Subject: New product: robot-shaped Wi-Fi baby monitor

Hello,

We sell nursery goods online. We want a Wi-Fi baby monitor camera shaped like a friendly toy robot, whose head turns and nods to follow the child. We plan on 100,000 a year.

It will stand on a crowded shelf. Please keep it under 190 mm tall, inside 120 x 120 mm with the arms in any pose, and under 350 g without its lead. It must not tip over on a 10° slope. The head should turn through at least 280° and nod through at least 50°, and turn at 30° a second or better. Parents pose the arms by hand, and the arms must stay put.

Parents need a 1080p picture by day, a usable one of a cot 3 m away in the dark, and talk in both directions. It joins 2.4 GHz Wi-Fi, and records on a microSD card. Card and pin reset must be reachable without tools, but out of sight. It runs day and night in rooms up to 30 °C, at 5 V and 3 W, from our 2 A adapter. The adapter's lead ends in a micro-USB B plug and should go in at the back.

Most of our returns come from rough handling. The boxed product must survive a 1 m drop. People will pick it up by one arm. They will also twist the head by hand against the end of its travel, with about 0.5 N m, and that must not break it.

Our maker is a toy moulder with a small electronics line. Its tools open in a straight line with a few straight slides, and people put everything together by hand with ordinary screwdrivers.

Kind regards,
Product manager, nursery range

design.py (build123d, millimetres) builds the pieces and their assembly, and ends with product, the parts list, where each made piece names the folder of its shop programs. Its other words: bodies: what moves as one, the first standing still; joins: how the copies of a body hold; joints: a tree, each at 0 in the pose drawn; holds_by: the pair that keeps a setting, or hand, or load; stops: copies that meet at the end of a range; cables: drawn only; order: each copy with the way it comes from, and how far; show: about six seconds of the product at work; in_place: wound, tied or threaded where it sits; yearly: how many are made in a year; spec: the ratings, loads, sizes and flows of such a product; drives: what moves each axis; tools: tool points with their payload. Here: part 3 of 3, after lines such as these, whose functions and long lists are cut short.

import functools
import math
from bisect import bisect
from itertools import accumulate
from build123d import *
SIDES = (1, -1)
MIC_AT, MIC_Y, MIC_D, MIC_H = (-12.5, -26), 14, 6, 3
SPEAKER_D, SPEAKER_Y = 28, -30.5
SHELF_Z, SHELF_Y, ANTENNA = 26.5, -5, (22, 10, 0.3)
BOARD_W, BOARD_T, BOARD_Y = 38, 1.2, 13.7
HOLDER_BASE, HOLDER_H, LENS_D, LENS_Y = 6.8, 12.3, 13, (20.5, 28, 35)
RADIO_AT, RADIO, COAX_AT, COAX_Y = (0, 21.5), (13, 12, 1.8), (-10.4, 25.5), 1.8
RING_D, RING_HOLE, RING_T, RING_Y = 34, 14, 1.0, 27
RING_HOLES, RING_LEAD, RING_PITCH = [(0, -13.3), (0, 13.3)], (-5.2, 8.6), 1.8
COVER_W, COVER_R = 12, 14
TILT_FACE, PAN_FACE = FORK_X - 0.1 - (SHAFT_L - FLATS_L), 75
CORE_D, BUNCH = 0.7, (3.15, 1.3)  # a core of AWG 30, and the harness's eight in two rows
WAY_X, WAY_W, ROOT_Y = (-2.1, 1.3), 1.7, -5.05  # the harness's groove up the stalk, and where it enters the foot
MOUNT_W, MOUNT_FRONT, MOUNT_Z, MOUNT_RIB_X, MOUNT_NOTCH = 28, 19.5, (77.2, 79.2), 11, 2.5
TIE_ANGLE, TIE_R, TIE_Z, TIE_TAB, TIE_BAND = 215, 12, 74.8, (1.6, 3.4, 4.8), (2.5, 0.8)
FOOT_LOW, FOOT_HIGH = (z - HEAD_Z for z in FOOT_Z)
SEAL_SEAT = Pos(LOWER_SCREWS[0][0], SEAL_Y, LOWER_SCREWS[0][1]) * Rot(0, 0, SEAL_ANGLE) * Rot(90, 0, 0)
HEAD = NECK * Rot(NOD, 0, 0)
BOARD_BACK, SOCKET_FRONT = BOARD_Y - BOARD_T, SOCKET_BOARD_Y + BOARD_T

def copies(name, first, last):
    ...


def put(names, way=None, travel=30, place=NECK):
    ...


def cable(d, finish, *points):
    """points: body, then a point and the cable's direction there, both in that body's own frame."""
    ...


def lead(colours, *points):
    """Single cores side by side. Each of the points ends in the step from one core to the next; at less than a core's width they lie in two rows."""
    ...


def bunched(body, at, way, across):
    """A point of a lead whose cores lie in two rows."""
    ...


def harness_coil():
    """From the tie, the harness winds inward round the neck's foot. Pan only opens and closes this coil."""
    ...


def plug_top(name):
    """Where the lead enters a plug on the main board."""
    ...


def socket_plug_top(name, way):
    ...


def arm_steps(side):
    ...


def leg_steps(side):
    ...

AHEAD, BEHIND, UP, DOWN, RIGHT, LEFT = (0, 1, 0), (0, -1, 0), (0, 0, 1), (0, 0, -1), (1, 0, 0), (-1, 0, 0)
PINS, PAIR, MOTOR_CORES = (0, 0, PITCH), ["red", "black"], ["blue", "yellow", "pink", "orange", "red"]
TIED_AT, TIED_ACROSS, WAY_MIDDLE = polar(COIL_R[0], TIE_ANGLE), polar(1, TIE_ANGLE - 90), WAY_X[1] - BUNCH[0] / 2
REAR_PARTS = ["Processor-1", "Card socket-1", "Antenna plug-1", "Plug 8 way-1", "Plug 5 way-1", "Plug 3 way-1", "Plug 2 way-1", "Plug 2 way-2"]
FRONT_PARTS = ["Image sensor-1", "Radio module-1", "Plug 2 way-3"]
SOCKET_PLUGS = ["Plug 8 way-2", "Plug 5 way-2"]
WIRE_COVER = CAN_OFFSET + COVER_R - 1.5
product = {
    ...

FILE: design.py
    # +5V: from a 2 A USB adapter through the socket and a fast 1.5 A fuse; up the harness on two cores and contacts of 1 A each, and back on two
    #   0.4 A while it watches by day, 0.5 A at night; one motor or the speaker adds 0.1 A, and speech 0.2 A at its crests
    #   If the firmware's limit failed, 1.6 A at the peaks
    # +3V3 (0.35 A) and +1V2 (0.4 A, the cores of processor and sensor): step-down converters on the main board; +1V8 and +2V8: linear regulators
    # Pan motor, 0.2 A, chopped to 0.14 A: two DRV8837 on the main board, down the harness to the socket board, then its own lead
    # Tilt motor, the same: two more, by its own lead
    # Speaker, held to 0.1 A and 0.2 A peak (0.35 A and 0.6 A without the limit): PAM8302A; filter solenoid, 0.125 A: a fifth DRV8837; antenna: coaxial lead to the U.FL receptacle beside the radio module
    # Microphone: the processor's audio input, biased from +2V8 through a filter of its own
    # Infrared LEDs, 0.1 A, switched by a MOSFET, and the light sensor: three-core lead to the infrared board
    # There are no brakes, encoders or stop button: the motors home, on the neck's lug and on the ends of its slot, and count steps
    "cables": [
        *lead([*PAIR, *MOTOR_CORES[:4], *PAIR[::-1]], socket_plug_top("harness", AHEAD), bunched("frame", (-4.4, 4, 53.4), AHEAD, (1, 0, 1)),
              bunched("frame", (-3.8, 13, 52.5), AHEAD, UP), bunched("frame", (-6.8, 16, 52), LEFT, UP), bunched("frame", (-9.8, 13, 51.6), BEHIND, UP),
              bunched("frame", (-10.2, 0.5, 51.6), BEHIND, UP), bunched("frame", (-10.3, -3.6, 55.7), UP, AHEAD),
              *(bunched("frame", (*TIED_AT, z), UP, TIED_ACROSS) for z in (TIE_Z - 3, MOUNT_Z[1] - 0.6)), *harness_coil(),
              *(bunched("neck", (WAY_MIDDLE, y, z), way, LEFT) for y, z, way in ((ROOT_Y, FOOT_LOW + 0.2, UP), (ROOT_Y / 2, FOOT_LOW + 4.2, (0, 1, 0.45)), (0, FOOT_LOW + 8.2, UP),
                                                                                (0, -30.5, UP), (-0.9, -25.8, (0, -0.2, 1)))),
              bunched("neck", (-5, -1.6, -21.2), LEFT, DOWN), bunched("neck", (-15.2, -9.6, -22), (-0.1, -1, 0.1), DOWN), bunched("head", (-15.6, -16.5, -15.6), UP, BEHIND),
              bunched("head", (-15.5, -9, -8.2), AHEAD, UP), (*plug_top("harness"), PINS)),
        *lead(MOTOR_CORES, ("frame", (2.4, WIRE_COVER + 0.4, PAN_FACE - 15), DOWN, (CORE_D, 0, 0)),
              *(bunched("frame", at, way, RIGHT) for at, way in (((2.4, 19, 51), (0, -0.25, -1)), ((2.4, 13, 45.6), BEHIND), ((2.4, -5.5, 45.4), BEHIND), ((3, -8.2, 48.1), UP),
                                                                ((3.6, -5.5, 50.8), AHEAD), ((6.5, 13.5, 49), AHEAD), ((6.5, 16.2, 51.7), UP), ((6.5, 13.5, 54.4), BEHIND))),
              socket_plug_top("pan", BEHIND)),
        *lead(MOTOR_CORES, ("neck", (12, -WIRE_COVER, COVER_W / 2), UP, RIGHT), ("neck", (2, -17.5, 17.5), (-1, 0.2, 0.1), UP), ("head", (-13, -12, 14), (-0.6, 1, -0.7), UP),
              ("head", (-15.5, 0, 8.3), AHEAD, UP), (*plug_top("tilt"), PINS)),
        *lead(PAIR, ("head", (-9, SPEAKER_Y + 2.8, 3), AHEAD, (0, 0, 3)), ("head", (-21, -20, 5), (-0.8, 0.6, 0), UP),
              ("head", (-29, -7, 6), (-0.2, 1, 0.1), (0.7, 0, 0.7)), ("head", (-28.5, 1, 11.5), (0.1, 0.1, 1), RIGHT), ("head", (-23.5, -6.5, 19), (0.6, -0.6, 0.5), (0.6, 0, -0.7)),
              ("head", (-15.5, -7.5, 22), (1, 0.2, 0), DOWN), ("head", (-9.6, -3, 15.5), (0, 0.5, -1), AHEAD), (*plug_top("speaker"), PINS)),
        *lead(PAIR[::-1], ("head", (MIC_AT[0], MIC_Y - MIC_H, MIC_AT[1]), BEHIND, (0, 0, -1.6)), ("head", (-11.5, 2.6, -20), UP, BEHIND), (*plug_top("microphone"), PINS)),
        *lead(PAIR, ("head", (4, BOARD_Y + HOLDER_BASE, -11.5), AHEAD, UP), ("head", (7.8, 24.4, -9.8), (1, 0, 0.45), UP), (*plug_top("filter"), PINS)),
        *lead([*PAIR, "yellow"], ("head", (RING_LEAD[0], RING_Y, RING_LEAD[1]), BEHIND, (RING_PITCH, 0, 0)), ("head", (-7.5, 19.5, 11), (-0.4, -0.8, 0.5), (0.8, -0.2, 0.3)),
              ("head", (-11.5, 16.2, 17.5), (-0.45, 0, 0.9), (0.7, 0, 0.35)), ("head", (-15.2, 13.1, 22), (-0.3, -1, 0.1), (0.4, 0, 0.7)), ("head", (-16.5, 3.4, 20.6), BEHIND, (0, 0, 0.8)),
              ("head", (-13.5, 0.4, 20), RIGHT, (0, 0, 0.8)), ("head", (-10.5, 3.4, 19.6), AHEAD, UP), (*plug_top("ring"), PINS)),
        cable(0.9, "black rubber", ("head", (COAX_AT[0] - 3.6, BOARD_BACK - COAX_Y, COAX_AT[1]), LEFT), ("head", (-18, 6.5, 25.8), BEHIND), ("head", (-11, 0.5, 28), (1, -0.2, 0.2)),
              ("head", (4, -0.5, 29), (1, -0.1, -0.1)), ("head", (19, -3, 22.5), (0.6, -0.3, -0.7)), ("head", (24.5, -10, 14), (0, -1, -0.2)),
              ("head", (19, -16, 21.5), (-0.7, 0.1, 0.7)), ("head", (8, -10.5, SHELF_Z - 0.8), (-1, 0.2, 0.05))),
    ],
    # The harness's upper plug is passed through the cap's window, and the harness is laid in the neck before the cap goes on.
    # It is coiled in the pan mount's bowl before the drive is pressed home.
    # The infrared board's lead is laid out over the main board's shoulder, and plugged in from behind once that is screwed down.
    # Speaker and antenna are plugged in with the rear shell 30 mm off, harness and pan motor with the back 45 mm off. The steps leave the leads out
    "order": [
        {"group": "camera", "steps": [
            put("Main board-1"), put(REAR_PARTS, BEHIND, 10, HEAD), put(FRONT_PARTS, AHEAD, 10, HEAD), put("Lens holder-1", AHEAD, 15, HEAD),
            put(copies("Screw 1.7x5", 3, 4), BEHIND, 15, HEAD), put("Lens-1", AHEAD, 15, HEAD), put("Thermal pad-1", BEHIND, 10, HEAD)]},
        {"group": "optics", "steps": [
            put("Carrier-1"), put("Infrared board-1", BEHIND, 40, HEAD), put(copies("Screw 1.7x5", 9, 10), BEHIND, 40, HEAD), put("@camera", BEHIND, 45, HEAD),
            put(copies("Screw 1.7x5", 5, 8), BEHIND, 25, HEAD), put("Heat spreader-1", BEHIND, 25, HEAD), put(copies("Screw 1.7x5", 11, 12), BEHIND, 45, HEAD),
            put("Lens baffle-1", AHEAD, 10, HEAD)]},
        {"group": "neck", "steps": [
            put("Neck-1"), put("Neck cap-1", LEFT, 10), put([*copies("Screw 2x10", 3, 4), "Screw 2x6-9"], LEFT, 30), put(["Stepper case-2", "Stepper shaft-2"], RIGHT, 25),
            put(copies("Screw 2x6", 3, 4), RIGHT, 20)]},
        {"group": "rear of head", "steps": [put("Rear shell-1"), put("Speaker-1", AHEAD, 45, HEAD), put("Antenna-1", (0, 1, -0.3), 30, HEAD)]},
        {"group": "pan drive", "steps": [put("Pan mount-1"), put(["Stepper case-1", "Stepper shaft-1"], DOWN, 20), put(copies("Screw 2x6", 1, 2), DOWN, 30)]},
        {"group": "head", "steps": [
            put("Face shell-1"), put("Visor-1", AHEAD, 40, HEAD), put("Microphone-1", BEHIND, 20, HEAD), put("@optics", BEHIND, 45, HEAD), put(copies("Screw 2x6", 5, 8), BEHIND, 35, HEAD),
            put("Card cover-1", UP, 16, HEAD), put("@neck", BEHIND, 45, HEAD), put("@rear of head", BEHIND, 30, HEAD), put(copies("Screw 2x8", 1, 2), BEHIND, 35, HEAD),
            put("@pan drive", DOWN, 20), {"put": ["Cable tie-1"], "in_place": "tied"}]},
        *map(arm_steps, SIDES), *map(leg_steps, SIDES),
        {"group": "socket", "steps": [put("Socket board-1"), put("USB socket-1", BEHIND, 10), put(SOCKET_PLUGS, AHEAD, 10)]},
        {"group": "back", "steps": [put("Back-1"), put("@socket", AHEAD, 25), put(copies("Screw 1.7x5", 1, 2), AHEAD, 25)]},
        put("Chest-1"), put("@head", BEHIND, 45), put(copies("Screw 2x8", 11, 12), BEHIND, 35),
        put("@right leg", BEHIND, 40), put("@left leg", BEHIND, 40), put(copies("Screw 2x10", 5, 6), BEHIND, 35), put("@right arm", BEHIND, 50), put("@left arm", BEHIND, 50),
        put("@back", BEHIND, 45), put([*copies("Screw 2x10", 1, 2), *copies("Screw 2x8", 3, 4)], BEHIND, 35), put("Seal label-1", UP, 10, SEAL_SEAT),
    ],
    "show": [
        {"move": {"pan": -25}, "seconds": 0.7},
        {"light": True, "seconds": 0.3},
        {"move": {"pan": 145}, "seconds": 4.3, "steady": True},
        {"move": {"tilt": 30}, "seconds": 1.4},
        {"move": {"tilt": 5, "right shoulder": 60, "left shoulder": -39}, "seconds": 1.1},
    ],
    "spec": {"size": [None, None, 170], "grams": 300, "volts": 5, "watts": 3},
}
